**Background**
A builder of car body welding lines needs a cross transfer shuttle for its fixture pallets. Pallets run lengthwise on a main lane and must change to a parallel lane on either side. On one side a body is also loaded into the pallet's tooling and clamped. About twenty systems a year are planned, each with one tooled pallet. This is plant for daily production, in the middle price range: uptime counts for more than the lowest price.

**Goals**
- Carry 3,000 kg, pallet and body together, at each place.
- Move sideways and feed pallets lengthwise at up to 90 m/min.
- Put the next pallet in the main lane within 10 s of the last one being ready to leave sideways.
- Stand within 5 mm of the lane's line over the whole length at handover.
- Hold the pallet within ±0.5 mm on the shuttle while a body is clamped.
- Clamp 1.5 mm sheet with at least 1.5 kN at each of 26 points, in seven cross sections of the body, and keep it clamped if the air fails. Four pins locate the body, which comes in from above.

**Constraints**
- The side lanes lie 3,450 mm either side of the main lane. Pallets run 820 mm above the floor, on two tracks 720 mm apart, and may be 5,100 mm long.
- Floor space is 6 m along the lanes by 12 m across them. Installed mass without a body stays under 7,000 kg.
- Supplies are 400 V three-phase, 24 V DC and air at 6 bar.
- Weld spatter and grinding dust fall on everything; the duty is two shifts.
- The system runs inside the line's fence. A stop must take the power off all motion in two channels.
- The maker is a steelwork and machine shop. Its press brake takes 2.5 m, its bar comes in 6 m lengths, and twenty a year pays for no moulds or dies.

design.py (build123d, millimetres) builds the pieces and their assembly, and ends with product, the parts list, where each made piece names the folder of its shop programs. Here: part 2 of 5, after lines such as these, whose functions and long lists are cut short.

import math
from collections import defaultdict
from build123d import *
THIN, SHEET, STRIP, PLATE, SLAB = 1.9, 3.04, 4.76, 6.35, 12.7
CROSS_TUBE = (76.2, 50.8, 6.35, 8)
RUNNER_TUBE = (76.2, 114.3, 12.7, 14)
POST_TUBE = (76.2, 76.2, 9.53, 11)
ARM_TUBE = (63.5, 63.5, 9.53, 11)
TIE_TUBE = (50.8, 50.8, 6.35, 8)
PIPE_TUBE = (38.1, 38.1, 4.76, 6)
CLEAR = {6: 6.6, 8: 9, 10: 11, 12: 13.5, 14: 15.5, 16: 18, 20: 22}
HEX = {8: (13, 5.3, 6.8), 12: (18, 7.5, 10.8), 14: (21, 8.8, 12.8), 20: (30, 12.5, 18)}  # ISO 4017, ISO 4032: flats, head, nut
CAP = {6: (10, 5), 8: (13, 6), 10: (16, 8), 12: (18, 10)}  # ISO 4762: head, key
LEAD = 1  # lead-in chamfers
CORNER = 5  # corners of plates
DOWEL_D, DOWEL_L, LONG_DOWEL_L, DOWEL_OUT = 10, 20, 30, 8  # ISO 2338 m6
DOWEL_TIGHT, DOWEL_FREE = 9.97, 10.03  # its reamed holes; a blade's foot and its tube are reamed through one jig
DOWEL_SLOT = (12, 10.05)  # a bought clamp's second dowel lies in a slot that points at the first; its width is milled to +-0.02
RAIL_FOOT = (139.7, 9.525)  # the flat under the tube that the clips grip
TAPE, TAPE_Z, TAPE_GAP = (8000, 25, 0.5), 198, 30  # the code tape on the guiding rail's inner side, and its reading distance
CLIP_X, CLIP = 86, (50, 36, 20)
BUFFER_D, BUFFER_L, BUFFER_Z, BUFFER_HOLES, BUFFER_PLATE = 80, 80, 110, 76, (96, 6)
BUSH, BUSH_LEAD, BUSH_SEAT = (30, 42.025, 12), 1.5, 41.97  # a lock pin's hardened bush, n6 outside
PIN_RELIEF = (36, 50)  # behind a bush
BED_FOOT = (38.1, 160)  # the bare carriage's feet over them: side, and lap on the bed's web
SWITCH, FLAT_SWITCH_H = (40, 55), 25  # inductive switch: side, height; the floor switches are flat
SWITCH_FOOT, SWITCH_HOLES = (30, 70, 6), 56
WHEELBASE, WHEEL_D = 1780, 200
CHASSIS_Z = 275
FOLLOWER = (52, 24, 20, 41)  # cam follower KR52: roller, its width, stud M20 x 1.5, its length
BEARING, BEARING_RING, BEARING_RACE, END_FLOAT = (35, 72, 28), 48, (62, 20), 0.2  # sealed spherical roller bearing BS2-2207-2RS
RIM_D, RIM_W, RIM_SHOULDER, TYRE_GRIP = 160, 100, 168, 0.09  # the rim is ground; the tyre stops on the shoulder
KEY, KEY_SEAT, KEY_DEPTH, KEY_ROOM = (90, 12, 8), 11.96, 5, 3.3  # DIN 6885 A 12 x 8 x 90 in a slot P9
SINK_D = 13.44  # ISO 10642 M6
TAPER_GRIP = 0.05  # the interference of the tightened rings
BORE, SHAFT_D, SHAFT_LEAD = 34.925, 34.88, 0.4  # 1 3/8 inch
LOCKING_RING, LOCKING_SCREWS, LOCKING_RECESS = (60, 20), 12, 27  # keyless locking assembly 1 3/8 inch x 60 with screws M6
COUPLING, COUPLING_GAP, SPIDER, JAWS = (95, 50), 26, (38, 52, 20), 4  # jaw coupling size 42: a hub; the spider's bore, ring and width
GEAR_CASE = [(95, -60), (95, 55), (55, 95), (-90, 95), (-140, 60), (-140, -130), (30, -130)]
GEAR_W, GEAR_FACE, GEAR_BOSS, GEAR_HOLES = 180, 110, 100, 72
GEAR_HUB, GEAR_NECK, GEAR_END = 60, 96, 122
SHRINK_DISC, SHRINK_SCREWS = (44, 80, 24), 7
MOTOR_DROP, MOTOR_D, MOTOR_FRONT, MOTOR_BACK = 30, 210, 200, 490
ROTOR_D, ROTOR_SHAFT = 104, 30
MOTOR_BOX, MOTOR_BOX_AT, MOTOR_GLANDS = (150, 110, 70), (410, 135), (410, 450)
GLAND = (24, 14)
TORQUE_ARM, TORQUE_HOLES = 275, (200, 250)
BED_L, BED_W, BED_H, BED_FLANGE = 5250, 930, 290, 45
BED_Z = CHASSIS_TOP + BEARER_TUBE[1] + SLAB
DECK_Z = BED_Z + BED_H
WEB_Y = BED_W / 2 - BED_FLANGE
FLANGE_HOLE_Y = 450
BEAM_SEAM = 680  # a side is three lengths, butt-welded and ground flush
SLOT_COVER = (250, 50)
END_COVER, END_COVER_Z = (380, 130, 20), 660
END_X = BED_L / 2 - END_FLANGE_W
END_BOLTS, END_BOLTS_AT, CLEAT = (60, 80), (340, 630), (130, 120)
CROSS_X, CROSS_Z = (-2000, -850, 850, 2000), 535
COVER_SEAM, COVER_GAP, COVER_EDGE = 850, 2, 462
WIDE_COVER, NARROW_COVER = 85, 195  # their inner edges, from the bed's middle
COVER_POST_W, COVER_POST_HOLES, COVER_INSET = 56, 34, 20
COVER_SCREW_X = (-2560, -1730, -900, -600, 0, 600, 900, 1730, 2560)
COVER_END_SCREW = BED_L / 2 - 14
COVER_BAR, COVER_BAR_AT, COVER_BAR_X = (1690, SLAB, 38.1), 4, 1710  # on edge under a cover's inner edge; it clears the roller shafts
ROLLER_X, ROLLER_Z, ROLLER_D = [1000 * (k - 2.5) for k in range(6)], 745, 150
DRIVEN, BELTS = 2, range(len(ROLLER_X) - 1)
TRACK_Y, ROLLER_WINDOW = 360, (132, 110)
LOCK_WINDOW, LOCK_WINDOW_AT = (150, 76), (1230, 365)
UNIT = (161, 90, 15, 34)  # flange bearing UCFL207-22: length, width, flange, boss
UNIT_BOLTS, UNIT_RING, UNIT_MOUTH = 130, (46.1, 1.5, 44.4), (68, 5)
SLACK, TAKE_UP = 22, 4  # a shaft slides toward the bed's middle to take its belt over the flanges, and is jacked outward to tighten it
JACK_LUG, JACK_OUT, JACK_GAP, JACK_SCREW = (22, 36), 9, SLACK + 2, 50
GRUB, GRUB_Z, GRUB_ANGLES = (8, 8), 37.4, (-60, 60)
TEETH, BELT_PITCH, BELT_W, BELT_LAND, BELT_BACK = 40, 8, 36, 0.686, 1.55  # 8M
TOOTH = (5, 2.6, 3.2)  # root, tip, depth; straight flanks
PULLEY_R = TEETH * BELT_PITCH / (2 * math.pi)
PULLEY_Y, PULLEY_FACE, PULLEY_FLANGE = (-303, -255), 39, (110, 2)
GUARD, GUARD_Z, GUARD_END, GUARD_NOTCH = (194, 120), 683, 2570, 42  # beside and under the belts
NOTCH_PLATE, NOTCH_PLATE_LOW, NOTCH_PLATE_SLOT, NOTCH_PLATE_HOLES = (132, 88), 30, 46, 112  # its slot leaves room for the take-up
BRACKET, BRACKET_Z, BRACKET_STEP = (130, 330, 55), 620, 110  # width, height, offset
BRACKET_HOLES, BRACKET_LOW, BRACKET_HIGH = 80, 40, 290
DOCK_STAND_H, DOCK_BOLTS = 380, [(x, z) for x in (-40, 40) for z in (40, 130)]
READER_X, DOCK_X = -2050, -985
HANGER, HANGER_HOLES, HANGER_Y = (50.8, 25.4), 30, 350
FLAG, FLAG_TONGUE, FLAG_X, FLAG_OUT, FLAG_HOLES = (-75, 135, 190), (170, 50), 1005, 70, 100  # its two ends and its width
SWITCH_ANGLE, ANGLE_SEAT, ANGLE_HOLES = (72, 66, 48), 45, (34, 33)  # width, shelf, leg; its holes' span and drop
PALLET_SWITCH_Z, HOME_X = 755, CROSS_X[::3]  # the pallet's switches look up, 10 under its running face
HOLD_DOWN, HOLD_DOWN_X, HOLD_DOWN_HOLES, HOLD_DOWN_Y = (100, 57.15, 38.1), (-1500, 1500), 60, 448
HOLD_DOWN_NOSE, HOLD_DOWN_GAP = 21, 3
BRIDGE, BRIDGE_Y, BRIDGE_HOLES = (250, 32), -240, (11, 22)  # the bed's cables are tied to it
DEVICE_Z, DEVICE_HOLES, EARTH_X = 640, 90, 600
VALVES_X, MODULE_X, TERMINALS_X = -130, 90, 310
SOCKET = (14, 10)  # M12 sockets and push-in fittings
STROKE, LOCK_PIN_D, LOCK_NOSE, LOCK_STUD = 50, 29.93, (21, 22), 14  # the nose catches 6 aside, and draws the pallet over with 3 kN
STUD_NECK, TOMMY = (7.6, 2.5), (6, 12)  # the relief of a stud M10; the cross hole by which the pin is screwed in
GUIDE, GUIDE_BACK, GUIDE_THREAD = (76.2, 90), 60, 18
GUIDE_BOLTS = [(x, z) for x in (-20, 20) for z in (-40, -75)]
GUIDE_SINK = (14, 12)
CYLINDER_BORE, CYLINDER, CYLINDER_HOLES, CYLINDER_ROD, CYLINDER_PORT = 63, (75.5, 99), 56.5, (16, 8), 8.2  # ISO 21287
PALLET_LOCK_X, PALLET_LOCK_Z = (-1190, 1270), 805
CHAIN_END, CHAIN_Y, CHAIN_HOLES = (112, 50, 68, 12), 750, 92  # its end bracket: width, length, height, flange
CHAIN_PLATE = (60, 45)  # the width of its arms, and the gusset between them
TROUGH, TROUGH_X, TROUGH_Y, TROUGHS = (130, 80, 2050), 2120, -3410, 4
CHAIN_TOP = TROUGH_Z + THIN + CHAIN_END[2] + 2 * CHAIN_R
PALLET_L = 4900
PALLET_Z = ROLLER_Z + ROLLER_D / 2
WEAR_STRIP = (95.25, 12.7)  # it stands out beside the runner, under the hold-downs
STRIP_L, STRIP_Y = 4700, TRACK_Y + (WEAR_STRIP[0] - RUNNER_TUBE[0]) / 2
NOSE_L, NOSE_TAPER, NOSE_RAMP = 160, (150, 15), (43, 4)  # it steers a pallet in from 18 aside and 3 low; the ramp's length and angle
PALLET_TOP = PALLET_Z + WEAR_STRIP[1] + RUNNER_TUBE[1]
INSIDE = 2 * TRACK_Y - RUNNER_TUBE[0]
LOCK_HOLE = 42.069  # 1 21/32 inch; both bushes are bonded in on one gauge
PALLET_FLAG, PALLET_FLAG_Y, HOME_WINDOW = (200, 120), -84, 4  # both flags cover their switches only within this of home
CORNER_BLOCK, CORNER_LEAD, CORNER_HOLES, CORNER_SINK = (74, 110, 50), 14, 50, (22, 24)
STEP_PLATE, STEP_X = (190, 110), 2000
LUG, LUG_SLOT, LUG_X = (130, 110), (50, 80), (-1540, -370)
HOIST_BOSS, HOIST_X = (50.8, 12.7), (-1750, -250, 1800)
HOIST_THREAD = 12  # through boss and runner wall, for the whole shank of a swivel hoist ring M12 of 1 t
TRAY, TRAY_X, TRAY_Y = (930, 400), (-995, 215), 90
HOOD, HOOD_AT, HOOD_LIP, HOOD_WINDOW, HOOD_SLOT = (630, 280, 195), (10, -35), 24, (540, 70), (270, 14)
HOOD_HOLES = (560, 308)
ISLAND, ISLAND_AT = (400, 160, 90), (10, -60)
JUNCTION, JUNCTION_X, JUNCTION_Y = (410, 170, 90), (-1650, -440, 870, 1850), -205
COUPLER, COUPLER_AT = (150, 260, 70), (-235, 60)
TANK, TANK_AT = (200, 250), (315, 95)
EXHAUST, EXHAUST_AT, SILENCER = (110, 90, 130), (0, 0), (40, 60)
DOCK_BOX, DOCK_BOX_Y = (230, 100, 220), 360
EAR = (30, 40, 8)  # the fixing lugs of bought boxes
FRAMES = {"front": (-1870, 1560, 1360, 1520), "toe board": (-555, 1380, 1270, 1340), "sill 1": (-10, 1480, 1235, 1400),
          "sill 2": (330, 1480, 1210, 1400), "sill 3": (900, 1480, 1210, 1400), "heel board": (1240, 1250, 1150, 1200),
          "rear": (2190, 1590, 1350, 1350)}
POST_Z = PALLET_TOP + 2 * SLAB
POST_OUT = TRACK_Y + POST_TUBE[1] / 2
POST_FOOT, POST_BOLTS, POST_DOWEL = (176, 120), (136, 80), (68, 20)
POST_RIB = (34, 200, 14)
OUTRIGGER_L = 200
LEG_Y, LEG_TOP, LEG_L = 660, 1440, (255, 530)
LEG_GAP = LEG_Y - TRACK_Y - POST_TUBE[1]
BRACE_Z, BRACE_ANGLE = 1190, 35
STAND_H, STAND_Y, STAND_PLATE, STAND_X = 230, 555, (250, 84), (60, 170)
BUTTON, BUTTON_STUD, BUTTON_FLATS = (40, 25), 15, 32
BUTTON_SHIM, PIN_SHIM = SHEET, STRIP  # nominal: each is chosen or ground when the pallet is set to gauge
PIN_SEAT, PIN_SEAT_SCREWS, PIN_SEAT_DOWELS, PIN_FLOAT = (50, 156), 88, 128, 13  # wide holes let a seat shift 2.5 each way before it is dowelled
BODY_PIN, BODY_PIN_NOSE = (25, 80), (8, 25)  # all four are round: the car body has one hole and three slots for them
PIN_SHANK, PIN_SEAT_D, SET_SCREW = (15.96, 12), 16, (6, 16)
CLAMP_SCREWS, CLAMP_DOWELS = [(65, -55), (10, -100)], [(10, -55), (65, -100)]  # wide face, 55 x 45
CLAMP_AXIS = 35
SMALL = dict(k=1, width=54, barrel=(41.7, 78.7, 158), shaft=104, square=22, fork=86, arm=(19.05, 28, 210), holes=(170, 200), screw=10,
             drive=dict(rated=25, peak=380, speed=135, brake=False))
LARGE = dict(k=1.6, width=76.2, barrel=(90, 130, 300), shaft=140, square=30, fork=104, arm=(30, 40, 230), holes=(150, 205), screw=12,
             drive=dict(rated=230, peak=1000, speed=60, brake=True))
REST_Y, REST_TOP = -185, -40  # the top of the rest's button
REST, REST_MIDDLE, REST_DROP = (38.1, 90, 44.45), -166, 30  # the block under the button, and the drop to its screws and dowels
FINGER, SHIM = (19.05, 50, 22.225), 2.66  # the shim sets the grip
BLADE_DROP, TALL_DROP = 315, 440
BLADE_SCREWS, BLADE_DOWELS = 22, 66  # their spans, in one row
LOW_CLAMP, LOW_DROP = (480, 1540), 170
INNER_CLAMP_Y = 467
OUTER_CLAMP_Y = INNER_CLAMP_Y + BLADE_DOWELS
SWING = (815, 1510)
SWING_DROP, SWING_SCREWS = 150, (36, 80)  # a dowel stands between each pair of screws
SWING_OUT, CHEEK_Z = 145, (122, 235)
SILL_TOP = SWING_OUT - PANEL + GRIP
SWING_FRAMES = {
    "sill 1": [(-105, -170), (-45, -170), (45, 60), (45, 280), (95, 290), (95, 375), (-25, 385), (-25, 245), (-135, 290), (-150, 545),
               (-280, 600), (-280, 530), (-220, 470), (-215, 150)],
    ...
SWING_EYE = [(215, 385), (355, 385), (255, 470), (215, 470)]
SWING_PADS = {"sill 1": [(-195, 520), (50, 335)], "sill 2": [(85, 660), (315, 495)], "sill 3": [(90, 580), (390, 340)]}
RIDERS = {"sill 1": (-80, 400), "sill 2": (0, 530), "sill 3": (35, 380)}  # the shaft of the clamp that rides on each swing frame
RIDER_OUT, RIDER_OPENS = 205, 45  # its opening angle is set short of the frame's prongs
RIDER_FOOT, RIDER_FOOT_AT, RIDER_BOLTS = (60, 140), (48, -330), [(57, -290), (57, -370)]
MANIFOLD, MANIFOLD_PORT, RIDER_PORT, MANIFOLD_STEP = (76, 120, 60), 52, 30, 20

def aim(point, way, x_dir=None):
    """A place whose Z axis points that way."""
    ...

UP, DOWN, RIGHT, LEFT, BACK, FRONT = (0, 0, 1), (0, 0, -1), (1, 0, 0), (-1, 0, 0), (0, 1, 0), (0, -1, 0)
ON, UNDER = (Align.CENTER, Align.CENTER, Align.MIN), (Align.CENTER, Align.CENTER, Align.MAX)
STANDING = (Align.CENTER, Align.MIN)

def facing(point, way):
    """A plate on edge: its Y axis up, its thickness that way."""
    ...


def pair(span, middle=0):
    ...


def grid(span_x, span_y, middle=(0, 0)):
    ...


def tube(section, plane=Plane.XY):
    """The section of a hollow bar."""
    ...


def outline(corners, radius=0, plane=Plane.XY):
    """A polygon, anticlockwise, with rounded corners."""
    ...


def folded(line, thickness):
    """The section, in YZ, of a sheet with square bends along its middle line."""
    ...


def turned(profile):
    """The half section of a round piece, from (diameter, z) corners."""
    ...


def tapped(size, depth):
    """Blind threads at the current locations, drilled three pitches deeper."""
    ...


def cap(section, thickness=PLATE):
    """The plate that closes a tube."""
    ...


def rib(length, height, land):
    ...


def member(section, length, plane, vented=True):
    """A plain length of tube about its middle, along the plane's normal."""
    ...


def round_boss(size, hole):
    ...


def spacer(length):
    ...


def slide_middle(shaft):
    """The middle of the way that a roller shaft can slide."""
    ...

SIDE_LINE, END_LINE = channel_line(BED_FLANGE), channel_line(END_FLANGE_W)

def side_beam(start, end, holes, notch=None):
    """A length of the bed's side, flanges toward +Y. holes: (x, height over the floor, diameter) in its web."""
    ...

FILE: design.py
def make_drive_side():
    """It is fitted turned end for end."""
    holes = [(-x, DEVICE_Z, CLEAR[6]) for device in (VALVES_X, MODULE_X, TERMINALS_X) for x in pair(DEVICE_HOLES, device)]
    holes += [(-ROLLER_X[DRIVEN] - reach, ROLLER_Z, CLEAR[12]) for reach in TORQUE_HOLES] + [(-EARTH_X, DEVICE_Z, 6)]
    return side_beam(-BEAM_SEAM, BEAM_SEAM, holes, -ROLLER_X[DRIVEN])


COVER_POST_Y = (-WIDE_COVER - COVER_INSET, NARROW_COVER + COVER_INSET)
COVER_POST_X = {WIDE_COVER: CROSS_X, NARROW_COVER: pair(2 * COVER_SEAM)}


def make_bed_end():
    with BuildPart() as end:
        extrude(folded(END_LINE, PLATE), amount=WEB_Y - 1, both=True)
        with Locations(*[aim((hand * x, 0, z - BED_Z), FRONT) for hand in (-1, 1) for x, z in grid(*END_BOLTS, END_BOLTS_AT)]):
            Hole(CLEAR[10] / 2, PLATE)
        with Locations(*[(hand * x, COVER_END_SCREW - END_X, BED_H) for hand in (-1, 1) for x in COVER_POST_Y]):
            Hole(6 / 2, PLATE)
    return end.part


def make_cleat():
    with BuildPart() as cleat:
        with BuildSketch():
            Rectangle(*CLEAT, align=(Align.MAX, Align.CENTER))
        extrude(amount=SLAB)
        with Locations(*grid(*END_BOLTS, (END_BOLTS_AT[0] - WEB_Y, 0))):
            Hole(10 / 2)
    return cleat.part


def make_bed_foot():
    with BuildPart() as foot:
        with BuildSketch():
            Rectangle(BED_FOOT[0], BED_FOOT[0])
        extrude(amount=BED_Z - CHASSIS_Z + BED_FOOT[1])
    return foot.part


def make_jack_lug():
    with BuildPart() as lug:
        with BuildSketch() as face:
            Rectangle(*JACK_LUG, align=(Align.MIN, Align.CENTER))
            fillet(face.vertices().group_by(Axis.X)[-1], CORNER)
        extrude(amount=SLAB)
        with Locations((JACK_OUT, 0)):
            Hole(8 / 2)
    return lug.part


HOLD_DOWN_THROAT = PALLET_Z + WEAR_STRIP[1] + HOLD_DOWN_GAP - DECK_Z - STRIP


def make_hold_down():
    """Its back is y = 0; its nose reaches over the pallet's wear strip, so that the pallet can't tip."""
    length, width, height = HOLD_DOWN
    with BuildPart() as hook:
        with BuildSketch(Plane.YZ):
            Rectangle(width, height, align=(Align.MAX, Align.MIN))
            with Locations((-width, 0)):
                Rectangle(HOLD_DOWN_NOSE, HOLD_DOWN_THROAT, align=Align.MIN, mode=Mode.SUBTRACT)
        extrude(amount=length / 2, both=True)
        with Locations(*[(x, HOLD_DOWN_Y - COVER_EDGE) for x in pair(HOLD_DOWN_HOLES)]):
            Hole(CLEAR[12] / 2)
    return hook.part


SWITCH_ANGLE_LINE = [(PLATE / 2, -SWITCH_ANGLE[2]), (PLATE / 2, -PLATE / 2), (SWITCH_ANGLE[1], -PLATE / 2)]


def make_switch_angle():
    """Its back is y = 0, the top of its shelf z = 0."""
    with BuildPart() as angle:
        extrude(folded(SWITCH_ANGLE_LINE, PLATE), amount=SWITCH_ANGLE[0] / 2, both=True)
        with Locations(*[aim((x, 0, -ANGLE_HOLES[1]), FRONT) for x in pair(ANGLE_HOLES[0])]):
            Hole(CLEAR[6] / 2)
        with Locations(*[(x, ANGLE_SEAT) for x in pair(SWITCH_HOLES)]):
            Hole(6 / 2)
    return angle.part


def make_cross_member():
    return member(CROSS_TUBE, 2 * WEB_Y, Plane.XZ)


COVER_POST_H = DECK_Z - CROSS_Z - CROSS_TUBE[1]


def make_cover_post():
    with BuildPart() as post:
        with BuildSketch():
            Rectangle(COVER_POST_W, COVER_POST_H, align=STANDING)
        extrude(amount=SLAB)
        with Locations(*[aim((x, COVER_POST_H, SLAB / 2), BACK) for x in pair(COVER_POST_HOLES)]):
            tapped(6, 12)
        with Locations(*[(x, COVER_POST_H + ROLLER_Z - DECK_Z) for x in pair(COVER_POST_HOLES)]):  # for the belt guards
            Hole(6 / 2)
        with Locations(*[(x, COVER_POST_H + PALLET_SWITCH_Z - ANGLE_HOLES[1] - DECK_Z) for x in pair(ANGLE_HOLES[0])]):  # for a switch angle
            Hole(6 / 2)
    return post.part


GUARD_LINE = [(-GUARD[0], THIN / 2), (-THIN / 2, THIN / 2), (-THIN / 2, GUARD[1])]
GUARD_SCREW_X = [hole for x in CROSS_X for hole in pair(COVER_POST_HOLES, x)]
NOTCH_SCREW_X = [hole for x in ROLLER_X for hole in pair(NOTCH_PLATE_HOLES, x)]


def belt_guard(start, end):
    """It keeps a hand in the deck's slot out of the belts' nips."""
    with BuildPart() as guard:
        extrude(Pos(start + COVER_GAP / 2, 0, 0) * folded(GUARD_LINE, THIN), amount=end - start - COVER_GAP)
        with BuildSketch(Plane.XZ.shift_origin((0, 0, ROLLER_Z - GUARD_Z))):
            with Locations(*[(slide_middle(x), -GUARD_NOTCH / 2) for x in ROLLER_X if start < x < end]):
                RectangleRounded(GUARD_NOTCH + SLACK + TAKE_UP, GUARD[1], GUARD_NOTCH / 2, align=STANDING)
            with Locations(*[(x, 0) for x in GUARD_SCREW_X + NOTCH_SCREW_X if start < x < end]):
                Circle(CLEAR[6] / 2)
        extrude(amount=THIN, mode=Mode.SUBTRACT)
    return guard.part


def make_notch_plate():
    """About the shaft's axis; it closes the guard's notch round the shaft."""
    with BuildPart() as plate:
        with BuildSketch():
            with Locations((0, -NOTCH_PLATE_LOW)):
                RectangleRounded(*NOTCH_PLATE, CORNER, align=STANDING)
            with Locations((0, NOTCH_PLATE_SLOT / 2)):
                RectangleRounded(NOTCH_PLATE_SLOT, NOTCH_PLATE[1], 20, align=(Align.CENTER, Align.MAX), mode=Mode.SUBTRACT)
        extrude(amount=PLATE)
        with GridLocations(NOTCH_PLATE_HOLES, 0, 2, 1):
            Hole(6 / 2)
    return plate.part


def make_left_guard():
    return belt_guard(-GUARD_END, -COVER_SEAM)


def make_middle_guard():
    return belt_guard(-COVER_SEAM, COVER_SEAM)


def make_right_guard():
    return belt_guard(COVER_SEAM, GUARD_END)


def make_cable_bridge():
    """Its holes take the cable ties, which aren't drawn"""
    with BuildPart() as bridge:
        with BuildSketch() as face:
            Rectangle(*BRIDGE, align=STANDING)
            fillet(face.vertices().group_by(Axis.Y)[-1], CORNER)
        extrude(amount=PLATE)
        with Locations((0, BRIDGE[1] / 2)), GridLocations(BRIDGE_HOLES[1], 0, BRIDGE_HOLES[0], 1):
            Hole(CLEAR[8] / 2)
    return bridge.part


def cover_screws(inner):
    """Where one row of covers is screwed down: (x, distance from the bed's middle)."""
    edge = [*pair(2 * COVER_END_SCREW), *(hole for x in COVER_POST_X[inner] for hole in pair(COVER_POST_HOLES, x))]
    return [(x, FLANGE_HOLE_Y) for x in COVER_SCREW_X] + [(x, inner + COVER_INSET) for x in edge]


def deck_cover(start, end, inner, windows=()):
    windows = [((x, TRACK_Y), ROLLER_WINDOW) for x in ROLLER_X if start < x < end] + list(windows)
    with BuildPart() as cover:
        with BuildSketch():
            with Locations(((start + end) / 2, inner)):
                RectangleRounded(end - start - COVER_GAP, COVER_EDGE - inner, 2, align=STANDING)
            for middle, size in windows:
                with Locations(middle):
                    RectangleRounded(*size, 3, mode=Mode.SUBTRACT)
        extrude(amount=STRIP)
        with Locations(*[(x, y) for x, y in cover_screws(inner) if start < x < end]):
            Hole(CLEAR[6] / 2)
        for hook in HOLD_DOWN_X:
            if start < hook < end:
                with Locations(*[(x, HOLD_DOWN_Y) for x in pair(HOLD_DOWN_HOLES, hook)]):
                    Hole(CLEAR[12] / 2)
    return cover.part


COVER_NOTCH = ((ROLLER_X[DRIVEN], FLANGE_HOLE_Y), (GEAR_HUB, ROLLER_WINDOW[1]))


def make_cover_bar():
    """Its top is z = 0."""
    with BuildPart() as bar:
        with BuildSketch():
            Rectangle(*COVER_BAR[:2])
        extrude(amount=-COVER_BAR[2])
    return bar.part


def make_wide_end_cover():
    return deck_cover(COVER_SEAM, BED_L / 2, WIDE_COVER)


def make_wide_middle_cover():
    return deck_cover(-COVER_SEAM, COVER_SEAM, WIDE_COVER, [COVER_NOTCH])


def make_narrow_end_cover():
    return deck_cover(COVER_SEAM, BED_L / 2, NARROW_COVER, [(LOCK_WINDOW_AT, LOCK_WINDOW)])


def make_narrow_middle_cover():
    return deck_cover(-COVER_SEAM, COVER_SEAM, NARROW_COVER, [COVER_NOTCH])


def make_slot_cover():
    with BuildPart() as cover:
        with BuildSketch():
            RectangleRounded(*SLOT_COVER, CORNER)
        extrude(amount=PLATE)
    return cover.part


def make_end_cover():
    with BuildPart() as cover:
        with BuildSketch() as face:
            Rectangle(*END_COVER[:2], align=STANDING)
            fillet(face.vertices().group_by(Axis.Y)[0], END_COVER[2])
        extrude(amount=SHEET)
    return cover.part


def make_tension_plate():
    with BuildPart() as plate:
        with BuildSketch():
            RectangleRounded(UNIT_BOLTS + 2 * SLACK + CLEAR[14], SLOT_COVER[1], CORNER)
        extrude(amount=PLATE)
        with GridLocations(UNIT_BOLTS, 0, 2, 1):
            Hole(CLEAR[14] / 2)
    return plate.part


BRACKET_LINE = [(PLATE / 2, 0), (PLATE / 2, BRACKET_STEP), (BRACKET[2] + PLATE / 2, BRACKET_STEP), (BRACKET[2] + PLATE / 2, BRACKET[1])]


def make_reader_bracket():
    with BuildPart() as bracket:
        extrude(folded(BRACKET_LINE, PLATE), amount=BRACKET[0] / 2, both=True)
        for span, z, diameter in ((BRACKET_HOLES, BRACKET_LOW, CLEAR[6]), (SWITCH_HOLES, BRACKET_HIGH, 6)):
            with Locations(*[aim((x, 0, z), FRONT) for x in pair(span)]):
                Hole(diameter / 2)
    return bracket.part


def make_docking_stand():
    with BuildPart() as stand:
        with BuildSketch():
            RectangleRounded(BRACKET[0], DOCK_STAND_H, CORNER, align=STANDING)
        extrude(amount=SLAB)
        with Locations(*DOCK_BOLTS):
            Hole(12 / 2)
        with Locations(*[(x, BRACKET_HIGH) for x in pair(SWITCH_HOLES)]):
            Hole(CLEAR[6] / 2)
    return stand.part


def make_docking_spacer():
    return spacer(BRACKET[2])


def make_hanger():
    with BuildPart() as hanger:
        with BuildSketch():
            Rectangle(*HANGER)
        extrude(amount=CROSS_Z - CHAIN_TOP - SLAB)
        with Locations(*[aim((x, 0, 0), DOWN) for x in pair(HANGER_HOLES)]):
            tapped(8, 18)
    return hanger.part


def make_chain_plate():
    """From the hanger out over the subframe."""
    half, gusset = CHAIN_PLATE[0] / 2, CHAIN_PLATE[1]
    across, out = TROUGH_X - CROSS_X[-1], CHAIN_Y - HANGER_Y
    end = across + CHAIN_END[0] / 2 + CORNER
    with BuildPart() as plate:
        extrude(outline([(-half, -half), (half, -half), (half, out - half - gusset), (half + gusset, out - half), (end, out - half),
                         (end, out + half), (-half, out + half)], CORNER), amount=SLAB)
        with GridLocations(HANGER_HOLES, 0, 2, 1):
            Hole(CLEAR[8] / 2)
        with Locations(*[(x, out) for x in pair(CHAIN_HOLES, across)]):
            Hole(CLEAR[6] / 2)
    return plate.part


def make_switch_flag():
    """The wide part works the switches for slowdown and arrival; the tongue trails, and meets its switch only in overtravel."""
    start, end, width = FLAG
    tip, edge = start - FLAG_TONGUE[0], FLAG_TONGUE[1] - width / 2
    with BuildPart() as flag:
        extrude(outline([(tip, -width / 2), (end, -width / 2), (end, width / 2), (start, width / 2), (start, edge), (tip, edge)], CORNER), amount=STRIP)
        with GridLocations(FLAG_HOLES, 2 * FLAG_OUT, 2, 2):
            Hole(CLEAR[6] / 2)
    return flag.part


# Pallet

def make_runner():
    tag_z = BRACKET_Z + BRACKET_HIGH - PALLET_TOP + RUNNER_TUBE[1] / 2
    with BuildPart() as runner:
        extrude(tube(RUNNER_TUBE, Plane.YZ), amount=PALLET_L / 2, both=True)
        with Locations(*[aim((x, -RUNNER_TUBE[0] / 2, tag_z), FRONT) for x in pair(SWITCH_HOLES, READER_X)]):  # for the code tag
            Hole(6 / 2, RUNNER_TUBE[2])
        with Locations(*[aim((x, -RUNNER_TUBE[0] / 2, 0), FRONT) for x in HOIST_X]):
            Hole(HOIST_THREAD / 2, RUNNER_TUBE[2])
    return runner.part


def make_locking_runner():
    with BuildPart() as runner:
        extrude(tube(RUNNER_TUBE, Plane.YZ), amount=PALLET_L / 2, both=True)
        with Locations(*[aim((x, 0, -RUNNER_TUBE[1] / 2), DOWN) for x in PALLET_LOCK_X]):
            Hole(PIN_RELIEF[0] / 2, RUNNER_TUBE[2])
        with Locations(*[(x, 0, RUNNER_TUBE[1] / 2) for x in pair(DOCK_BOX[0] + EAR[0], DOCK_X)]):
            Hole(8 / 2, RUNNER_TUBE[2])
        with Locations(*[aim((x, RUNNER_TUBE[0] / 2, 0), BACK) for x in HOIST_X]):
            Hole(HOIST_THREAD / 2, RUNNER_TUBE[2])
    return runner.part


def make_wear_strip():
    with BuildPart() as strip:
        with BuildSketch(Plane.YZ):
            Rectangle(*WEAR_STRIP, align=STANDING)
        extrude(amount=STRIP_L / 2, both=True)
    return strip.part


def make_locking_strip():
    with BuildPart() as strip:
        add(make_wear_strip())
        with Locations(*[(x, TRACK_Y - STRIP_Y) for x in PALLET_LOCK_X]):
            Hole(LOCK_HOLE / 2)
        with Locations(aim((PALLET_LOCK_X[1], -WEAR_STRIP[0] / 2, WEAR_STRIP[1] / 2), FRONT)):
            Hole(SET_SCREW[0] / 2, RUNNER_TUBE[0] / 2)
    return strip.part


def make_strip_nose():
    """From the strip's end toward +X, with its running face up."""
    (width, height), (taper, inset), (ramp, angle) = WEAR_STRIP, NOSE_TAPER, NOSE_RAMP
    half = [(0, width / 2), (NOSE_L - taper, width / 2), (NOSE_L, width / 2 - inset)]
    with BuildPart() as nose:
        extrude(outline(half + [(x, -y) for x, y in half[::-1]]), amount=height)
        split(bisect_by=Plane(Pos(NOSE_L - ramp, 0, height) * Rot(0, angle, 0)), keep=Keep.BOTTOM)
    return nose.part


def make_pallet_flag():
    with BuildPart() as flag:
        with BuildSketch():
            RectangleRounded(*PALLET_FLAG, CORNER)
        extrude(amount=SLAB)
    return flag.part


def make_runner_cap():
    with BuildPart() as plate:
        add(cap(RUNNER_TUBE, SLAB))
        with GridLocations(0, CORNER_HOLES, 1, 2):
            Hole(10 / 2)
    return plate.part


def make_corner_block():
    with BuildPart() as block:
        with BuildSketch() as face:
            Rectangle(*CORNER_BLOCK[:2])
            chamfer(face.vertices(), CORNER_LEAD)
        extrude(amount=-CORNER_BLOCK[2])
        with GridLocations(0, CORNER_HOLES, 1, 2):
            CounterBoreHole(CLEAR[10] / 2, CORNER_SINK[0] / 2, CORNER_SINK[1])
    return block.part


def make_rung():
    with BuildPart() as rung:
        extrude(tube(POST_TUBE, Plane.XZ), amount=INSIDE / 2, both=True)
        with Locations((0, JUNCTION_Y, POST_TUBE[1] / 2)):
            Hole(8 / 2, POST_TUBE[2])
    return rung.part


def make_end_tie():
    return member(PIPE_TUBE, INSIDE, Plane.XZ)


def make_keel():
    return member(PIPE_TUBE, PALLET_L, Plane.YZ, vented=False)


def make_step_plate():
    with BuildPart() as plate:
        with BuildSketch():
            RectangleRounded(*STEP_PLATE, CORNER)
        extrude(amount=SLAB)
    return plate.part


def make_lashing_lug():
    with BuildPart() as lug:
        with BuildSketch():
            RectangleRounded(*LUG, 3 * CORNER)
            with Locations((0, -LUG[1] / 2)):
                RectangleRounded(*LUG_SLOT, 3 * CORNER, mode=Mode.SUBTRACT)
        extrude(amount=SLAB)
    return lug.part


def make_hoist_boss():
    """It is tapped for a hoist ring, in line with the runner's wall once it is welded on."""
    return round_boss(HOIST_BOSS, HOIST_THREAD)


def ears(length, middle):
    """The two fixing holes of a bought box."""
    return [(x, middle[1]) for x in pair(length + EAR[0], middle[0])]


def tray(boxes, small_holes=()):
    with BuildPart() as plate:
        with BuildSketch():
            RectangleRounded(*TRAY, CORNER)
        extrude(amount=SLAB)
        with Locations(*[hole for length, middle in boxes for hole in ears(length, middle)]):
            Hole(8 / 2)
        for hole in small_holes:
            with Locations(hole):
                Hole(6 / 2)
    return plate.part


def make_valve_tray():
    return tray([(ISLAND[0], ISLAND_AT)], grid(*HOOD_HOLES, HOOD_AT))


def make_tank_tray():
    return tray([(COUPLER[0], COUPLER_AT), (TANK[0], TANK_AT), (EXHAUST[0], EXHAUST_AT)])


HOOD_HALF = [(HOOD[1] / 2, HOOD[2] - THIN / 2), (HOOD[1] / 2, THIN / 2), (HOOD[1] / 2 + HOOD_LIP, THIN / 2)]
HOOD_LINE = [(-y, z) for y, z in HOOD_HALF[::-1]] + HOOD_HALF


def make_valve_hood():
    with BuildPart() as hood:
        extrude(folded(HOOD_LINE, THIN), amount=HOOD[0] / 2, both=True)
        with BuildSketch(Plane.XZ):
            with Locations((0, HOOD_LIP)):
                RectangleRounded(*HOOD_WINDOW, CORNER, align=STANDING)
        extrude(amount=HOOD[1], mode=Mode.SUBTRACT)
        with BuildSketch(Plane.XY.offset(HOOD[2])):
            with Locations((0, -HOOD[1] / 6)):
                SlotOverall(*HOOD_SLOT)
        extrude(amount=-THIN, mode=Mode.SUBTRACT)
        with GridLocations(*HOOD_HOLES, 2, 2):
            Hole(CLEAR[6] / 2)
    return hood.part


# Post frames

# The foot of a blade about its middle: screws M8, then dowels
ROW_FOOT = [[(y, 0) for y in pair(span)] for span in (BLADE_SCREWS, BLADE_DOWELS)]
COLUMN_FOOT = [[(0, z) for z in pair(span)] for span in (BLADE_SCREWS, BLADE_DOWELS)]
SWING_FOOT = [grid(*SWING_SCREWS), [(0, z) for z in pair(SWING_SCREWS[1])]]


def foot_holes(foot, screw, dowel, depth=None):
    """At the current locations."""
    for places, diameter in zip(foot, (screw, dowel)):
        with Locations(*places):
            Hole(diameter / 2, depth)


def post_plate(hole, dowel):
    with BuildPart() as plate:
        with BuildSketch():
            RectangleRounded(*POST_FOOT, CORNER)
        extrude(amount=SLAB)
        with GridLocations(*POST_BOLTS, 2, 2):
            Hole(hole / 2)
        with Locations(POST_DOWEL):
            Hole(dowel / 2)
    return plate.part


def make_post_pad():
    return post_plate(12, DOWEL_TIGHT)


def make_post_foot():
    return post_plate(CLEAR[12], DOWEL_FREE)


def post(frame):
    return member(POST_TUBE, FRAMES[frame][1] - POST_Z, Plane.XY)


def make_front_post():
    return post("front")


def make_rear_post():
    return post("rear")


def make_toe_post():
    return post("toe board")


def make_heel_post():
    return post("heel board")


def make_sill_post():
    middle = (FRAMES["sill 1"][1] + POST_Z) / 2
    with BuildPart() as bar:
        add(post("sill 1"))
        with Locations(facing((-POST_TUBE[0] / 2, 0, LOW_CLAMP[1] - LOW_DROP - middle), LEFT)):
            foot_holes(COLUMN_FOOT, 8, DOWEL_FREE, POST_TUBE[2])
    return bar.part


def make_post_cap():
    return cap(POST_TUBE)


def make_post_rib():
    return rib(*POST_RIB)


def make_post_tie():
    with BuildPart() as tie:
        extrude(tube(TIE_TUBE, Plane.XZ), amount=INSIDE / 2, both=True)
        with Locations(*[aim((0, y, 0), RIGHT) for y in pair(MANIFOLD[1] + EAR[0])]):
            Hole(6 / 2)
    return tie.part


def make_outrigger():
    """From the post's face along +Y, drilled on both sides for a blade in either of two places."""
    with BuildPart() as arm:
        extrude(tube(ARM_TUBE, Plane.XZ), amount=-OUTRIGGER_L)
        for axis in (INNER_CLAMP_Y, OUTER_CLAMP_Y):
            with Locations(facing((0, axis - POST_OUT, 0), RIGHT)):
                foot_holes(ROW_FOOT, 8, DOWEL_FREE)
    return arm.part


def make_outrigger_cap():
    return cap(ARM_TUBE)


def make_sill_arm():
    return member(TIE_TUBE, LEG_GAP, Plane.XZ)


BRACE_L = LEG_GAP / math.cos(math.radians(BRACE_ANGLE))


def make_brace():
    with BuildPart() as brace:
        add(member(TIE_TUBE, 2 * BRACE_L, Plane.XZ))
        Box(BRACE_L, LEG_GAP, 2 * BRACE_L, rotation=(-BRACE_ANGLE, 0, 0), mode=Mode.INTERSECT)
    return brace.part


def leg(length):
    """It hangs from z = 0."""
    with BuildPart() as bar:
        extrude(tube(POST_TUBE), amount=-length)
        with Locations(facing((POST_TUBE[0] / 2, 0, SWING[1] - SWING_DROP - LEG_TOP), RIGHT)):
            foot_holes(SWING_FOOT, 8, DOWEL_FREE, POST_TUBE[2])
    return bar.part


def make_short_leg():
    return leg(LEG_L[0])


def make_long_leg():
    return leg(LEG_L[1])


def make_stand_plate():
    with BuildPart() as plate:
        with BuildSketch():
            with Locations((-STAND_PLATE[1] / 3, 0)):
                RectangleRounded(*STAND_PLATE, CORNER, align=(Align.MIN, Align.CENTER))
        extrude(amount=SLAB)
    return plate.part


def make_stand():
    return member(ARM_TUBE, STAND_H, Plane.XY)


def make_stand_top():
    with BuildPart() as top:
        add(cap(ARM_TUBE, SLAB))
        Hole(10 / 2)
    return top.part


PIN_FOOT = [[(0, y) for y in pair(span)] for span in (PIN_SEAT_SCREWS, PIN_SEAT_DOWELS)]


def pin_plate(width, thickness, screw, dowel):
    with BuildPart() as plate:
        with BuildSketch():
            RectangleRounded(width, PIN_SEAT[1], CORNER)
        extrude(amount=thickness)
        foot_holes(PIN_FOOT, screw, dowel)
    return plate.part


def make_stand_flange():
    return pin_plate(ARM_TUBE[0], SLAB, 8, DOWEL_TIGHT)


def make_pin_shim():
    return pin_plate(PIN_SEAT[0], PIN_SHIM, PIN_FLOAT, PIN_FLOAT)


def make_pin_seat():
    with BuildPart() as seat:
        add(pin_plate(PIN_SEAT[0], SLAB, PIN_FLOAT, DOWEL_FREE))
        Hole(PIN_SEAT_D / 2)
        with Locations(aim((PIN_SEAT[0] / 2, 0, SLAB / 2), RIGHT)):
            Hole(SET_SCREW[0] / 2, PIN_SEAT[0] / 2)
    return seat.part


# Tooling

def stud(length):
    """The corners of a stud M10 under z = 0, with its relief, from the tip."""
    neck, relief = STUD_NECK
    return [(10 - 2 * LEAD, -length), (10, LEAD - length), (10, -relief), (neck, -relief), (neck, 0)]


BUTTON_THREAD = stud(BUTTON_STUD)
BUTTON_TOP = [(BUTTON[0] - 4 * LEAD, BUTTON[1]), (BUTTON[0], BUTTON[1] - 2 * LEAD)]
BODY_PIN_TOP = [(BODY_PIN_NOSE[0], BUTTON[1] + BODY_PIN[1]), (BODY_PIN[0], BUTTON[1] + BODY_PIN[1] - BODY_PIN_NOSE[1]), (BODY_PIN[0], BUTTON[1]), *BUTTON_TOP]
BODY_PIN_FOOT = [(PIN_SHANK[0] - 2 * LEAD, -PIN_SHANK[1]), (PIN_SHANK[0], LEAD - PIN_SHANK[1]), (PIN_SHANK[0], 0)]


def locator(foot, top):
    return turned([(0, foot[0][1]), *foot, (BUTTON[0], 0), *top[::-1], (0, top[0][1])])


def make_rest_button():
    with BuildPart() as button:
        revolve(locator(BUTTON_THREAD, BUTTON_TOP), Axis.Z)
        with Locations((0, 0, BUTTON[1] / 2)), GridLocations(BUTTON_FLATS + BUTTON[0], 0, 2, 1):  # spanner flats
            Box(BUTTON[0], BUTTON[0], BUTTON[1], align=UNDER, mode=Mode.SUBTRACT)
    return button.part


def make_button_shim():
    with BuildPart() as shim:
        with BuildSketch():
            RectangleRounded(BUTTON_FLATS, BUTTON_FLATS, CORNER)
        extrude(amount=BUTTON_SHIM)
        Hole(CLEAR[10] / 2)
    return shim.part


def make_body_pin():
    with BuildPart() as pin:
        revolve(locator(BODY_PIN_FOOT, BODY_PIN_TOP), Axis.Z)
    return pin.part

LOCK_PIN_L = GUIDE[1] - CYLINDER_ROD[1]
LOCK_THREAD = stud(LOCK_STUD)
LOCK_PIN_TOP = [(LOCK_NOSE[0], LOCK_PIN_L), (LOCK_PIN_D, LOCK_PIN_L - LOCK_NOSE[1])]


def make_lock_pin():
    with BuildPart() as pin:
        revolve(turned([(0, -LOCK_STUD), *LOCK_THREAD, (LOCK_PIN_D - 2 * LEAD, 0), (LOCK_PIN_D, LEAD), *LOCK_PIN_TOP[::-1], (0, LOCK_PIN_L)]), Axis.Z)
        with Locations(aim((0, 0, TOMMY[1]), RIGHT)):
            Hole(TOMMY[0] / 2)
    return pin.part


def make_lock_guide():
    width, length = GUIDE
    with BuildPart() as guide:
        with BuildSketch():
            with Locations((0, -width / 2)):
                Rectangle(width, width / 2 + GUIDE_BACK, align=STANDING)
        extrude(amount=-length)
        with Locations(Pos(), aim((0, 0, -length), DOWN)):
            CounterSinkHole(BUSH[0] / 2, BUSH[0] / 2 + LEAD, length, 90)
        with GridLocations(CYLINDER_HOLES, CYLINDER_HOLES, 2, 2):
            CounterBoreHole(CLEAR[8] / 2, GUIDE_SINK[0] / 2, GUIDE_SINK[1])
        with Locations(*[aim((x, GUIDE_BACK, z), BACK) for x, z in GUIDE_BOLTS]):
            tapped(10, GUIDE_THREAD)
        with Locations(*[aim((-width / 2, y, PALLET_SWITCH_Z - ANGLE_HOLES[1] - PALLET_LOCK_Z), LEFT) for y in pair(ANGLE_HOLES[0])]):
            tapped(6, 12)
    return guide.part


BLADE_HEAD = [(82, -38), (-8, -38), (-40, -75), (-215, -75), (-215, -118)]


def rest_seat(top):
    """The top of the rest under a button whose top is there."""
    return top - BUTTON[1] - BUTTON_SHIM


SLOT_ANGLE = math.degrees(math.atan2(CLAMP_DOWELS[1][1] - CLAMP_DOWELS[0][1], CLAMP_DOWELS[1][0] - CLAMP_DOWELS[0][0]))


def clamp_seat(size):
    """A blade's holes for its clamp: two for screws, one for the dowel that places it, and the slot for the dowel that keeps it from turning."""
    *screws, first, second = [(y * size["k"], z * size["k"]) for y, z in CLAMP_SCREWS + CLAMP_DOWELS]
    with BuildSketch() as holes:
        with Locations(*screws):
            Circle(CLEAR[size["screw"]] / 2)
        with Locations(first):
            Circle(DOWEL_TIGHT / 2)
        with Locations(second):
            SlotOverall(*DOWEL_SLOT, rotation=SLOT_ANGLE)
    return holes.sketch


def blade(leg_corners, foot=None, foot_at=None):
    """The plate that carries a small clamp and its rest, about the clamp's shaft."""
    with BuildPart() as plate:
        extrude(outline(BLADE_HEAD + leg_corners, CORNER), amount=SLAB)
        extrude(clamp_seat(SMALL), amount=SLAB, mode=Mode.SUBTRACT)
        with Locations((REST_MIDDLE, rest_seat(REST_TOP) - REST_DROP)):
            foot_holes(ROW_FOOT, 8, DOWEL_TIGHT)
        if foot:
            with Locations(foot_at):
                foot_holes(foot, CLEAR[8], DOWEL_TIGHT)
    return plate.part


def standing_blade(drop):
    return blade([(-120, -125), (-12, -190), (-12, -drop - 28), (82, -drop - 28)], ROW_FOOT, (CLAMP_AXIS, -drop))


def make_clamp_blade():
    return standing_blade(BLADE_DROP)


def make_tall_blade():
    return standing_blade(TALL_DROP)


LOW_FOOT_AT = (TRACK_Y - LOW_CLAMP[0], -LOW_DROP)


def make_low_blade():
    return blade([(-150, -220), (-85, -220), (82, -120)], COLUMN_FOOT, LOW_FOOT_AT)


RIDER_FACE = SWING_OUT + 2 * SLAB - RIDER_OUT


def make_rider_blade():
    heel = RIDER_FOOT_AT[1] - RIDER_FOOT[1] / 2 + CORNER
    return blade([(RIDER_FACE, -125), (RIDER_FACE, heel), (RIDER_FACE + 25, heel), (82, -130)])


def make_rider_foot():
    with BuildPart() as foot:
        with BuildSketch():
            with Locations(RIDER_FOOT_AT):
                RectangleRounded(*RIDER_FOOT, CORNER)
        extrude(amount=SLAB)
        with Locations(*RIDER_BOLTS):
            Hole(CLEAR[10] / 2)
    return foot.part


def make_rest():
    """Its top is z = 0."""
    with BuildPart() as rest:
        with BuildSketch():
            Rectangle(*REST[:2])
        extrude(amount=-REST[2])
        with Locations(facing((0, 0, -REST_DROP), RIGHT)):
            foot_holes(ROW_FOOT, CLEAR[8], DOWEL_FREE)
        with Locations((0, REST_Y - REST_MIDDLE)):
            tapped(10, BUTTON_STUD)
    return rest.part


FINGER_HOLES = [(0, -reach - REST_Y) for reach in SMALL["holes"]]


def make_shim():
    with BuildPart() as shim:
        with BuildSketch():
            RectangleRounded(*FINGER[:2], 2)
        extrude(amount=SHIM)
        with Locations(*FINGER_HOLES):
            Hole(CLEAR[8] / 2)
    return shim.part


def make_finger():
    """Its top is z = 0."""
    with BuildPart() as finger:
        with BuildSketch():
            Rectangle(*FINGER[:2])
        extrude(amount=-FINGER[2])
        with Locations(*FINGER_HOLES):
            tapped(8, 13)
    return finger.part


SWING_FOOT_AT = (LEG_Y - SWING[0], -SWING_DROP)
SWING_BLADE = [(130, -185), (130, -62), (-126, -62), (-126, 50), (-118, 68), (-118, 108), (-215, 108), (-215, 68), (-195, 40), (-195, -220),
               (-100, -220), (-40, -185)]


def make_swing_blade():
    """It carries a swing unit, and on its horn the sill's rest, on which the swing frame closes."""
    with BuildPart() as plate:
        extrude(outline(SWING_BLADE, CORNER), amount=SLAB)
        with Locations((REST_MIDDLE, rest_seat(SILL_TOP) - REST_DROP)):
            foot_holes(ROW_FOOT, 8, DOWEL_TIGHT)
        extrude(clamp_seat(LARGE), amount=SLAB, mode=Mode.SUBTRACT)
        with Locations(SWING_FOOT_AT):
            foot_holes(SWING_FOOT, CLEAR[8], DOWEL_TIGHT)
    return plate.part


def make_cheek():
    """Two are welded on over a gauge that is as thick as the clamp's arm."""
    (low, high), half = CHEEK_Z, LARGE["arm"][1] / 2
    with BuildPart() as cheek:
        with BuildSketch() as face:
            Polygon((-half, low), (SWING_OUT, low), (SWING_OUT, high), (-half, high), align=None)
            fillet(face.vertices().group_by(Axis.X)[0], 2 * CORNER)
        extrude(amount=SLAB)
        with Locations(*[(0, reach) for reach in LARGE["holes"]]):
            Hole(CLEAR[12] / 2)
    return cheek.part


def swing_frame(frame, eye=None):
    with BuildPart() as plate:
        extrude(outline(SWING_FRAMES[frame], 2 * CORNER), amount=SLAB)
        if eye:
            extrude(outline(eye, 2 * CORNER), amount=SLAB, mode=Mode.SUBTRACT)
        with Locations(*SWING_PADS[frame]):
            Hole(10 / 2)
        with Locations(RIDERS[frame]), Locations(*RIDER_BOLTS):
            Hole(10 / 2)
    return plate.part


def make_front_swing_frame():
    return swing_frame("sill 1")


def make_middle_swing_frame():
    return swing_frame("sill 2")


def make_rear_swing_frame():
    return swing_frame("sill 3", SWING_EYE)


# Standard parts and bought units

def hexagon(size):
    with BuildSketch() as face:
        RegularPolygon(HEX[size][0] / 2, 6, major_radius=False)
    return face.sketch


def make_bolt(size, length):
    with BuildPart() as bolt:
        extrude(hexagon(size), amount=HEX[size][1])
        Cylinder(size / 2, length, align=UNDER)
    return bolt.part


def make_nut(size, height=None):
    with BuildPart() as nut:
        extrude(hexagon(size), amount=height or HEX[size][2])
        Hole(size / 2)
    return nut.part


def make_lock_nut(size):
    with BuildPart() as nut:
        extrude(hexagon(size), amount=HEX[size][2])
        Cylinder(0.45 * HEX[size][0], HEX[size][2] + 0.3 * size, align=ON)
        Hole(size / 2)
    return nut.part


def make_screw(size, length):
    head, key = CAP[size]
    with BuildPart() as screw:
        Cylinder(head / 2, size, align=ON)
        Cylinder(size / 2, length, align=UNDER)
        with BuildSketch(Plane.XY.offset(size)):
            RegularPolygon(key / 2, 6, major_radius=False)
        extrude(amount=-0.55 * size, mode=Mode.SUBTRACT)
    return screw.part


def make_countersunk_screw():
    with BuildPart() as screw:
        revolve(turned([(0, -20), (6, -20), (6, (6 - SINK_D) / 2), (SINK_D, 0), (0, 0)]), Axis.Z)
        with BuildSketch():
            RegularPolygon(2, 6, major_radius=False)
        extrude(amount=-2.5, mode=Mode.SUBTRACT)
    return screw.part


def make_button_screw(length):
    with BuildPart() as screw:
        revolve(turned([(0, -length), (6, -length), (6, 0), (10.5, 0), (10.5, 0.5), (9.5, 1.3), (5, 3.3), (0, 3.3)]), Axis.Z)
        with BuildSketch(Plane.XY.offset(3.3)):
            RegularPolygon(2, 6, major_radius=False)
        extrude(amount=-2, mode=Mode.SUBTRACT)
    return screw.part


def ring(bore, outside, start, end):
    with BuildPart() as sleeve:
        with BuildSketch(Plane.XY.offset(start)):
            Circle(outside / 2)
            Circle(bore / 2, mode=Mode.SUBTRACT)
        extrude(amount=end - start)
    return sleeve.part


def make_washer(size):
    return ring(*size[:2], 0, size[2])


def make_dowel(length):
    with BuildPart() as dowel:
        Cylinder(DOWEL_D / 2, length, align=ON)
        chamfer(dowel.edges().filter_by(GeomType.CIRCLE), LEAD)
    return dowel.part


def taper_ring(bore, outside, length, screws):
    """Taper rings with the heads of the screws that draw them together; drawn as tightened and in one piece"""
    with BuildPart() as rings:
        add(ring(bore, outside, 0, length))
        with BuildSketch(Plane.XY.offset(length)):
            with PolarLocations((bore + outside) / 4, screws):
                Circle(CAP[6][0] / 2)
        extrude(amount=6)
    return rings.part


def make_locking_ring():
    return taper_ring(SHAFT_D - TAPER_GRIP, LOCKING_RING[0] + TAPER_GRIP, LOCKING_RING[1], LOCKING_SCREWS)


def make_shrink_disc():
    return taper_ring(*SHRINK_DISC, SHRINK_SCREWS)


def jaws(count):
    """Jaws and the spider's legs between them are equally wide."""
    reach = COUPLING[0]
    half = reach * math.tan(math.pi / (4 * JAWS))
    with BuildSketch() as claws:
        with PolarLocations(0, count):
            Polygon((reach / 8, -half / 8), (reach, -half), (reach, half), (reach / 8, half / 8), align=None)
        Circle(COUPLING[0] / 2, mode=Mode.INTERSECT)
        Circle(SPIDER[1] / 2, mode=Mode.SUBTRACT)
    return claws.sketch


def make_coupling_hub():
    """About the coupling's middle; its clamping ring is drawn as tightened and in one piece with it"""
    with BuildPart() as hub:
        add(ring(SHAFT_D - TAPER_GRIP, COUPLING[0], COUPLING_GAP / 2, COUPLING_GAP / 2 + COUPLING[1]))
        chamfer(hub.edges().group_by(Axis.Z)[-1], LEAD)
        extrude(Pos(0, 0, -SPIDER[2] / 2) * jaws(JAWS), amount=(SPIDER[2] + COUPLING_GAP) / 2)
    return hub.part


def make_coupling_spider():
    with BuildPart() as spider:
        add(ring(SPIDER[0], COUPLING[0] - 2 * LEAD, *pair(SPIDER[2])))
        extrude(jaws(2 * JAWS), amount=SPIDER[2], both=True, mode=Mode.SUBTRACT)
    return spider.part


def make_key():
    with BuildPart() as key:
        with BuildSketch():
            SlotOverall(*KEY[:2])
        extrude(amount=KEY[2])
    return key.part


def make_tyre():
    return ring(RIM_D + 10, WHEEL_D, *pair(RIM_W))


def make_tyre_band():
    return ring(RIM_D, RIM_D + 10, *pair(RIM_W))


def make_bearing_inner():
    """With its two rows of rollers as one band"""
    with BuildPart() as inner:
        add(ring(BEARING[0], BEARING_RING, 0, BEARING[2]))
        add(ring(BEARING[0], BEARING_RACE[0], *pair(BEARING_RACE[1], BEARING[2] / 2)))
    return inner.part


def make_bearing_outer():
    """With its seals; the rollers in its race hold it both ways."""
    with BuildPart() as outer:
        add(ring(BEARING_RING + 0.1, BEARING[1], 0, BEARING[2]))
        add(ring(BEARING[0], BEARING_RACE[0] + 0.1, *pair(BEARING_RACE[1] + 0.1, BEARING[2] / 2)), mode=Mode.SUBTRACT)
    return outer.part


def make_follower_stud():
    """Its shoulder is z = 0; the thread points up."""
    _, width, thread, length = FOLLOWER
    with BuildPart() as pin:
        revolve(turned([(0, -width - 2), (36, -width - 2), (36, 2 - width), (30, 2 - width), (30, -4), (36, -4), (36, 0), (thread, 0), (thread, length), (0, length)]), Axis.Z)
        with BuildSketch(Plane.XY.offset(-width - 2)):
            RegularPolygon(5, 6, major_radius=False)
        extrude(amount=6, mode=Mode.SUBTRACT)
    return pin.part


def make_follower_roller():
    diameter, width, _, _ = FOLLOWER
    with BuildPart() as roller:
        revolve(turned([(36.2, -width - 1), (diameter, -width - 1), (diameter, -1), (36.2, -1), (36.2, -4.1), (30.1, -4.1), (30.1, 2.1 - width), (36.2, 2.1 - width)]), Axis.Z)
    return roller.part


def make_rail_clip():
    """About its bolt; the nose points to -X."""
    length, width, height = CLIP
    heel = RAIL_FOOT[0] / 2 - CLIP_X + 1
    with BuildPart() as clip:
        with BuildSketch(Plane.XZ):
            Polygon((heel, 0), (0.4 * length, 0), (0.3 * length, height), (heel, height), (-0.6 * length, height - 4), (-0.6 * length, RAIL_FOOT[1]), (heel, RAIL_FOOT[1]), align=None)
        extrude(amount=width / 2, both=True)
        Hole(CLEAR[12] / 2)
    return clip.part


def make_buffer_plate():
    with BuildPart() as plate:
        Box(BUFFER_PLATE[0], *BUFFER_PLATE, align=ON)
        with GridLocations(BUFFER_HOLES, BUFFER_HOLES, 2, 2):
            Hole(CLEAR[8] / 2)
    return plate.part


def make_buffer():
    with BuildPart() as buffer:
        with BuildSketch(Plane.XY.offset(BUFFER_PLATE[1])):
            Circle(BUFFER_D / 2)
        extrude(amount=BUFFER_L - BUFFER_PLATE[1])
        chamfer(buffer.edges().sort_by(Axis.Z)[-1], 8)
    return buffer.part


def make_switch(height=SWITCH[1]):
    side = SWITCH[0]
    with BuildPart() as switch:
        Box(side, side, height, align=ON)
        chamfer(switch.edges().group_by(Axis.Z)[-1], 2)
        Box(*SWITCH_FOOT, align=ON)
        with GridLocations(0, SWITCH_HOLES, 1, 2):
            Hole(CLEAR[6] / 2)
        with Locations(aim((-side / 2, 0, height / 2), LEFT)):
            Cylinder(SOCKET[0] / 2, SOCKET[1], align=ON)
    return switch.part


def make_code_tape():
    with BuildPart() as tape:
        with BuildSketch():
            Rectangle(*TAPE[:2])
        extrude(amount=TAPE[2])
    return tape.part


def make_code_tag():
    with BuildPart() as tag:
        Box(*SWITCH_FOOT, align=ON)
        Box(SWITCH[0], SWITCH[0], 2 * SWITCH_FOOT[2], align=ON)
        with GridLocations(0, SWITCH_HOLES, 1, 2):
            Hole(CLEAR[6] / 2)
    return tag.part


def make_unit_housing():
    length, width, flange, boss = UNIT
    eye = (length - UNIT_BOLTS) / 2
    slant = math.asin((width / 2 - eye) / (UNIT_BOLTS / 2))
    quarter = [(UNIT_BOLTS / 2 + eye * math.sin(slant), eye * math.cos(slant)), (width / 2 * math.sin(slant), width / 2 * math.cos(slant))]
    half = quarter + [(-x, y) for x, y in quarter[::-1]]
    with BuildPart() as housing:
        with BuildSketch():
            with BuildLine():
                for hand in (1, -1):
                    a, b, c, d = [(hand * x, hand * y) for x, y in half]
                    Line(a, b)
                    ThreePointArc(b, (0, hand * width / 2), c)
                    Line(c, d)
                    ThreePointArc(d, (-hand * length / 2, 0), (d[0], -d[1]))
            make_face()
        extrude(amount=flange)
        Cylinder(width / 2 - 3, boss, align=ON)
        with Locations((0, 0, boss)):
            CounterBoreHole(UNIT_RING[0] / 2 + 0.05, UNIT_MOUTH[0] / 2, UNIT_MOUTH[1])
        with GridLocations(UNIT_BOLTS, 0, 2, 1):
            Hole(8)
    return housing.part


def make_unit_ring():
    with BuildPart() as inner:
        add(ring(BORE, *UNIT_RING))
        with Locations(*[Rot(0, 0, angle) * aim((UNIT_RING[0] / 2, 0, GRUB_Z), RIGHT) for angle in GRUB_ANGLES]):
            Hole(GRUB[0] / 2, UNIT_RING[0] / 2)
    return inner.part


def make_grub_screw(size, length):
    with BuildPart() as screw:
        revolve(turned([(0, -length), (size - 1.2, -length), (size, 0.6 - length), (size, 0), (0, 0)]), Axis.Z)
        with BuildSketch():
            RegularPolygon(size / 4, 6, major_radius=False)
        extrude(amount=-2, mode=Mode.SUBTRACT)
    return screw.part


def make_pulley():
    (flange, cheek), tip = PULLEY_FLANGE, PULLEY_R - BELT_LAND
    root, point, depth = TOOTH
    with BuildPart() as pulley:
        with Locations((0, 0, 0), (0, 0, cheek + PULLEY_FACE)):
            Cylinder(flange / 2, cheek, align=ON)
        with BuildSketch(Plane.XY.offset(cheek)):
            Circle(tip)
            with PolarLocations(tip, TEETH):
                Polygon((0, root / 2 + 0.2), (-depth - 0.2, point / 2 + 0.2), (-depth - 0.2, -point / 2 - 0.2), (0, -root / 2 - 0.2), align=None, mode=Mode.SUBTRACT)
        extrude(amount=PULLEY_FACE)
        Hole(BORE / 2)
        Cylinder(LOCKING_RING[0] / 2, LOCKING_RECESS, align=ON, mode=Mode.SUBTRACT)
    return pulley.part


def make_belt():
    """Round two pulleys, at the origin and one shaft pitch along X."""
    span, (root, point, depth) = ROLLER_X[1] - ROLLER_X[0], TOOTH
    half = span + math.pi * PULLEY_R

    def on_loop(along, inward):
        if along > half:
            x, y = on_loop(along - half, inward)
            return span - x, -y
        turn, radius = max(along - span, 0) / PULLEY_R, PULLEY_R - BELT_LAND - inward
        return min(along, span) + radius * math.sin(turn), radius * math.cos(turn)

    tooth = [(-root / 2, 0), (-point / 2, depth), (point / 2, depth), (root / 2, 0)]
    inside = [on_loop((k + 0.5) * BELT_PITCH + u, v) for k in range(round(2 * half / BELT_PITCH)) for u, v in tooth]
    with BuildSketch() as back:
        with Locations((span / 2, 0)):
            SlotCenterToCenter(span, 2 * (PULLEY_R + BELT_BACK))
    with BuildPart() as belt:
        extrude(Face(back.sketch.face().outer_wire(), [Wire.make_polygon(inside)]), amount=BELT_W, dir=UP)
    return belt.part


MOTOR = Plane(origin=(0, -MOTOR_DROP, 0), x_dir=UP, z_dir=LEFT)  # Z runs from the gears to the fan


def make_gear_case():
    with BuildPart() as case:
        extrude(outline(GEAR_CASE, 15), amount=GEAR_W / 2, both=True)
        chamfer(case.edges().group_by(Axis.Z)[0] + case.edges().group_by(Axis.Z)[-1], 8)
        with BuildSketch(Plane.XY.offset(GEAR_W / 2)):  # pockets between the ribs round the output
            Circle(80)
            Circle(52, mode=Mode.SUBTRACT)
            with PolarLocations(65, 8):
                Rectangle(40, 12, mode=Mode.SUBTRACT)
        extrude(amount=-8, mode=Mode.SUBTRACT)
        with BuildSketch(Plane.XY.offset(-GEAR_FACE)):
            RectangleRounded(GEAR_BOSS, GEAR_BOSS, 10)
        extrude(amount=GEAR_FACE)
        with Locations(MOTOR.offset(MOTOR_FRONT)):
            Cylinder(MOTOR_D / 2 - 5, 18, align=UNDER)
            Cylinder(78, 70, align=UNDER)
        Cylinder(80, GEAR_W - 40, mode=Mode.SUBTRACT)  # oil room
        with Locations(MOTOR.offset(MOTOR_FRONT)):
            Hole(ROTOR_SHAFT / 2 + 0.05, MOTOR_FRONT)
        Hole(GEAR_HUB / 2 + 0.05)
        with Locations(aim((0, 0, -GEAR_FACE), DOWN)), GridLocations(GEAR_HOLES, GEAR_HOLES, 2, 2):
            Hole(10 / 2, 18)
    return case.part


def make_gear_output():
    """The hollow shaft with its bevel wheel, its neck drawn as the shrink disc squeezes it; the helical stage is left out."""
    with BuildPart() as shaft:
        revolve(turned([(BORE, -GEAR_FACE + 1), (GEAR_HUB, -GEAR_FACE + 1), (GEAR_HUB, -69.9), (80, -69.9), (80, -45), (150, -45), (150, -15.5), (95, -15.5), (95, -25),
                        (GEAR_HUB, -25), (GEAR_HUB, 55), (80, 55), (80, 69.9), (GEAR_HUB, 69.9), (GEAR_HUB, GEAR_NECK), (SHRINK_DISC[0], GEAR_NECK),
                        (SHRINK_DISC[0], GEAR_END), (SHAFT_D - TAPER_GRIP, GEAR_END), (SHAFT_D - TAPER_GRIP, GEAR_NECK), (BORE, GEAR_W / 2)]), Axis.Z)
    return shaft.part


def make_motor_stator():
    length, (box_x, box_z) = MOTOR_BACK - MOTOR_FRONT, MOTOR_BOX_AT
    with BuildPart() as stator:
        with BuildSketch(MOTOR.offset(MOTOR_FRONT)):
            Circle(MOTOR_D / 2 - 16)
            with PolarLocations(MOTOR_D / 2 - 12, 24):
                Rectangle(22, 6)
        extrude(amount=length)
        with Locations(MOTOR.offset(MOTOR_FRONT + 10), MOTOR.offset(MOTOR_BACK - 10)):  # end shields
            Cylinder(MOTOR_D / 2, 20)
        with BuildSketch(Plane.XY.offset(box_z + MOTOR_BOX[2] / 2)):
            with Locations((-box_x, -MOTOR_DROP)):
                RectangleRounded(*MOTOR_BOX[:2], 10)
        extrude(amount=-box_z)
        chamfer(stator.edges().group_by(Axis.Z)[-1], 5)
        with Locations(*[aim((-x, -MOTOR_DROP, box_z), BACK) for x in MOTOR_GLANDS]):
            Cylinder(GLAND[0] / 2, MOTOR_BOX[1] + 2 * GLAND[1])
        with Locations(MOTOR.offset(MOTOR_FRONT + length / 2)):
            Cylinder(ROTOR_D / 2 + 0.4, length - 50, mode=Mode.SUBTRACT)
            Hole(ROTOR_SHAFT / 2 + 0.05)
    return stator.part
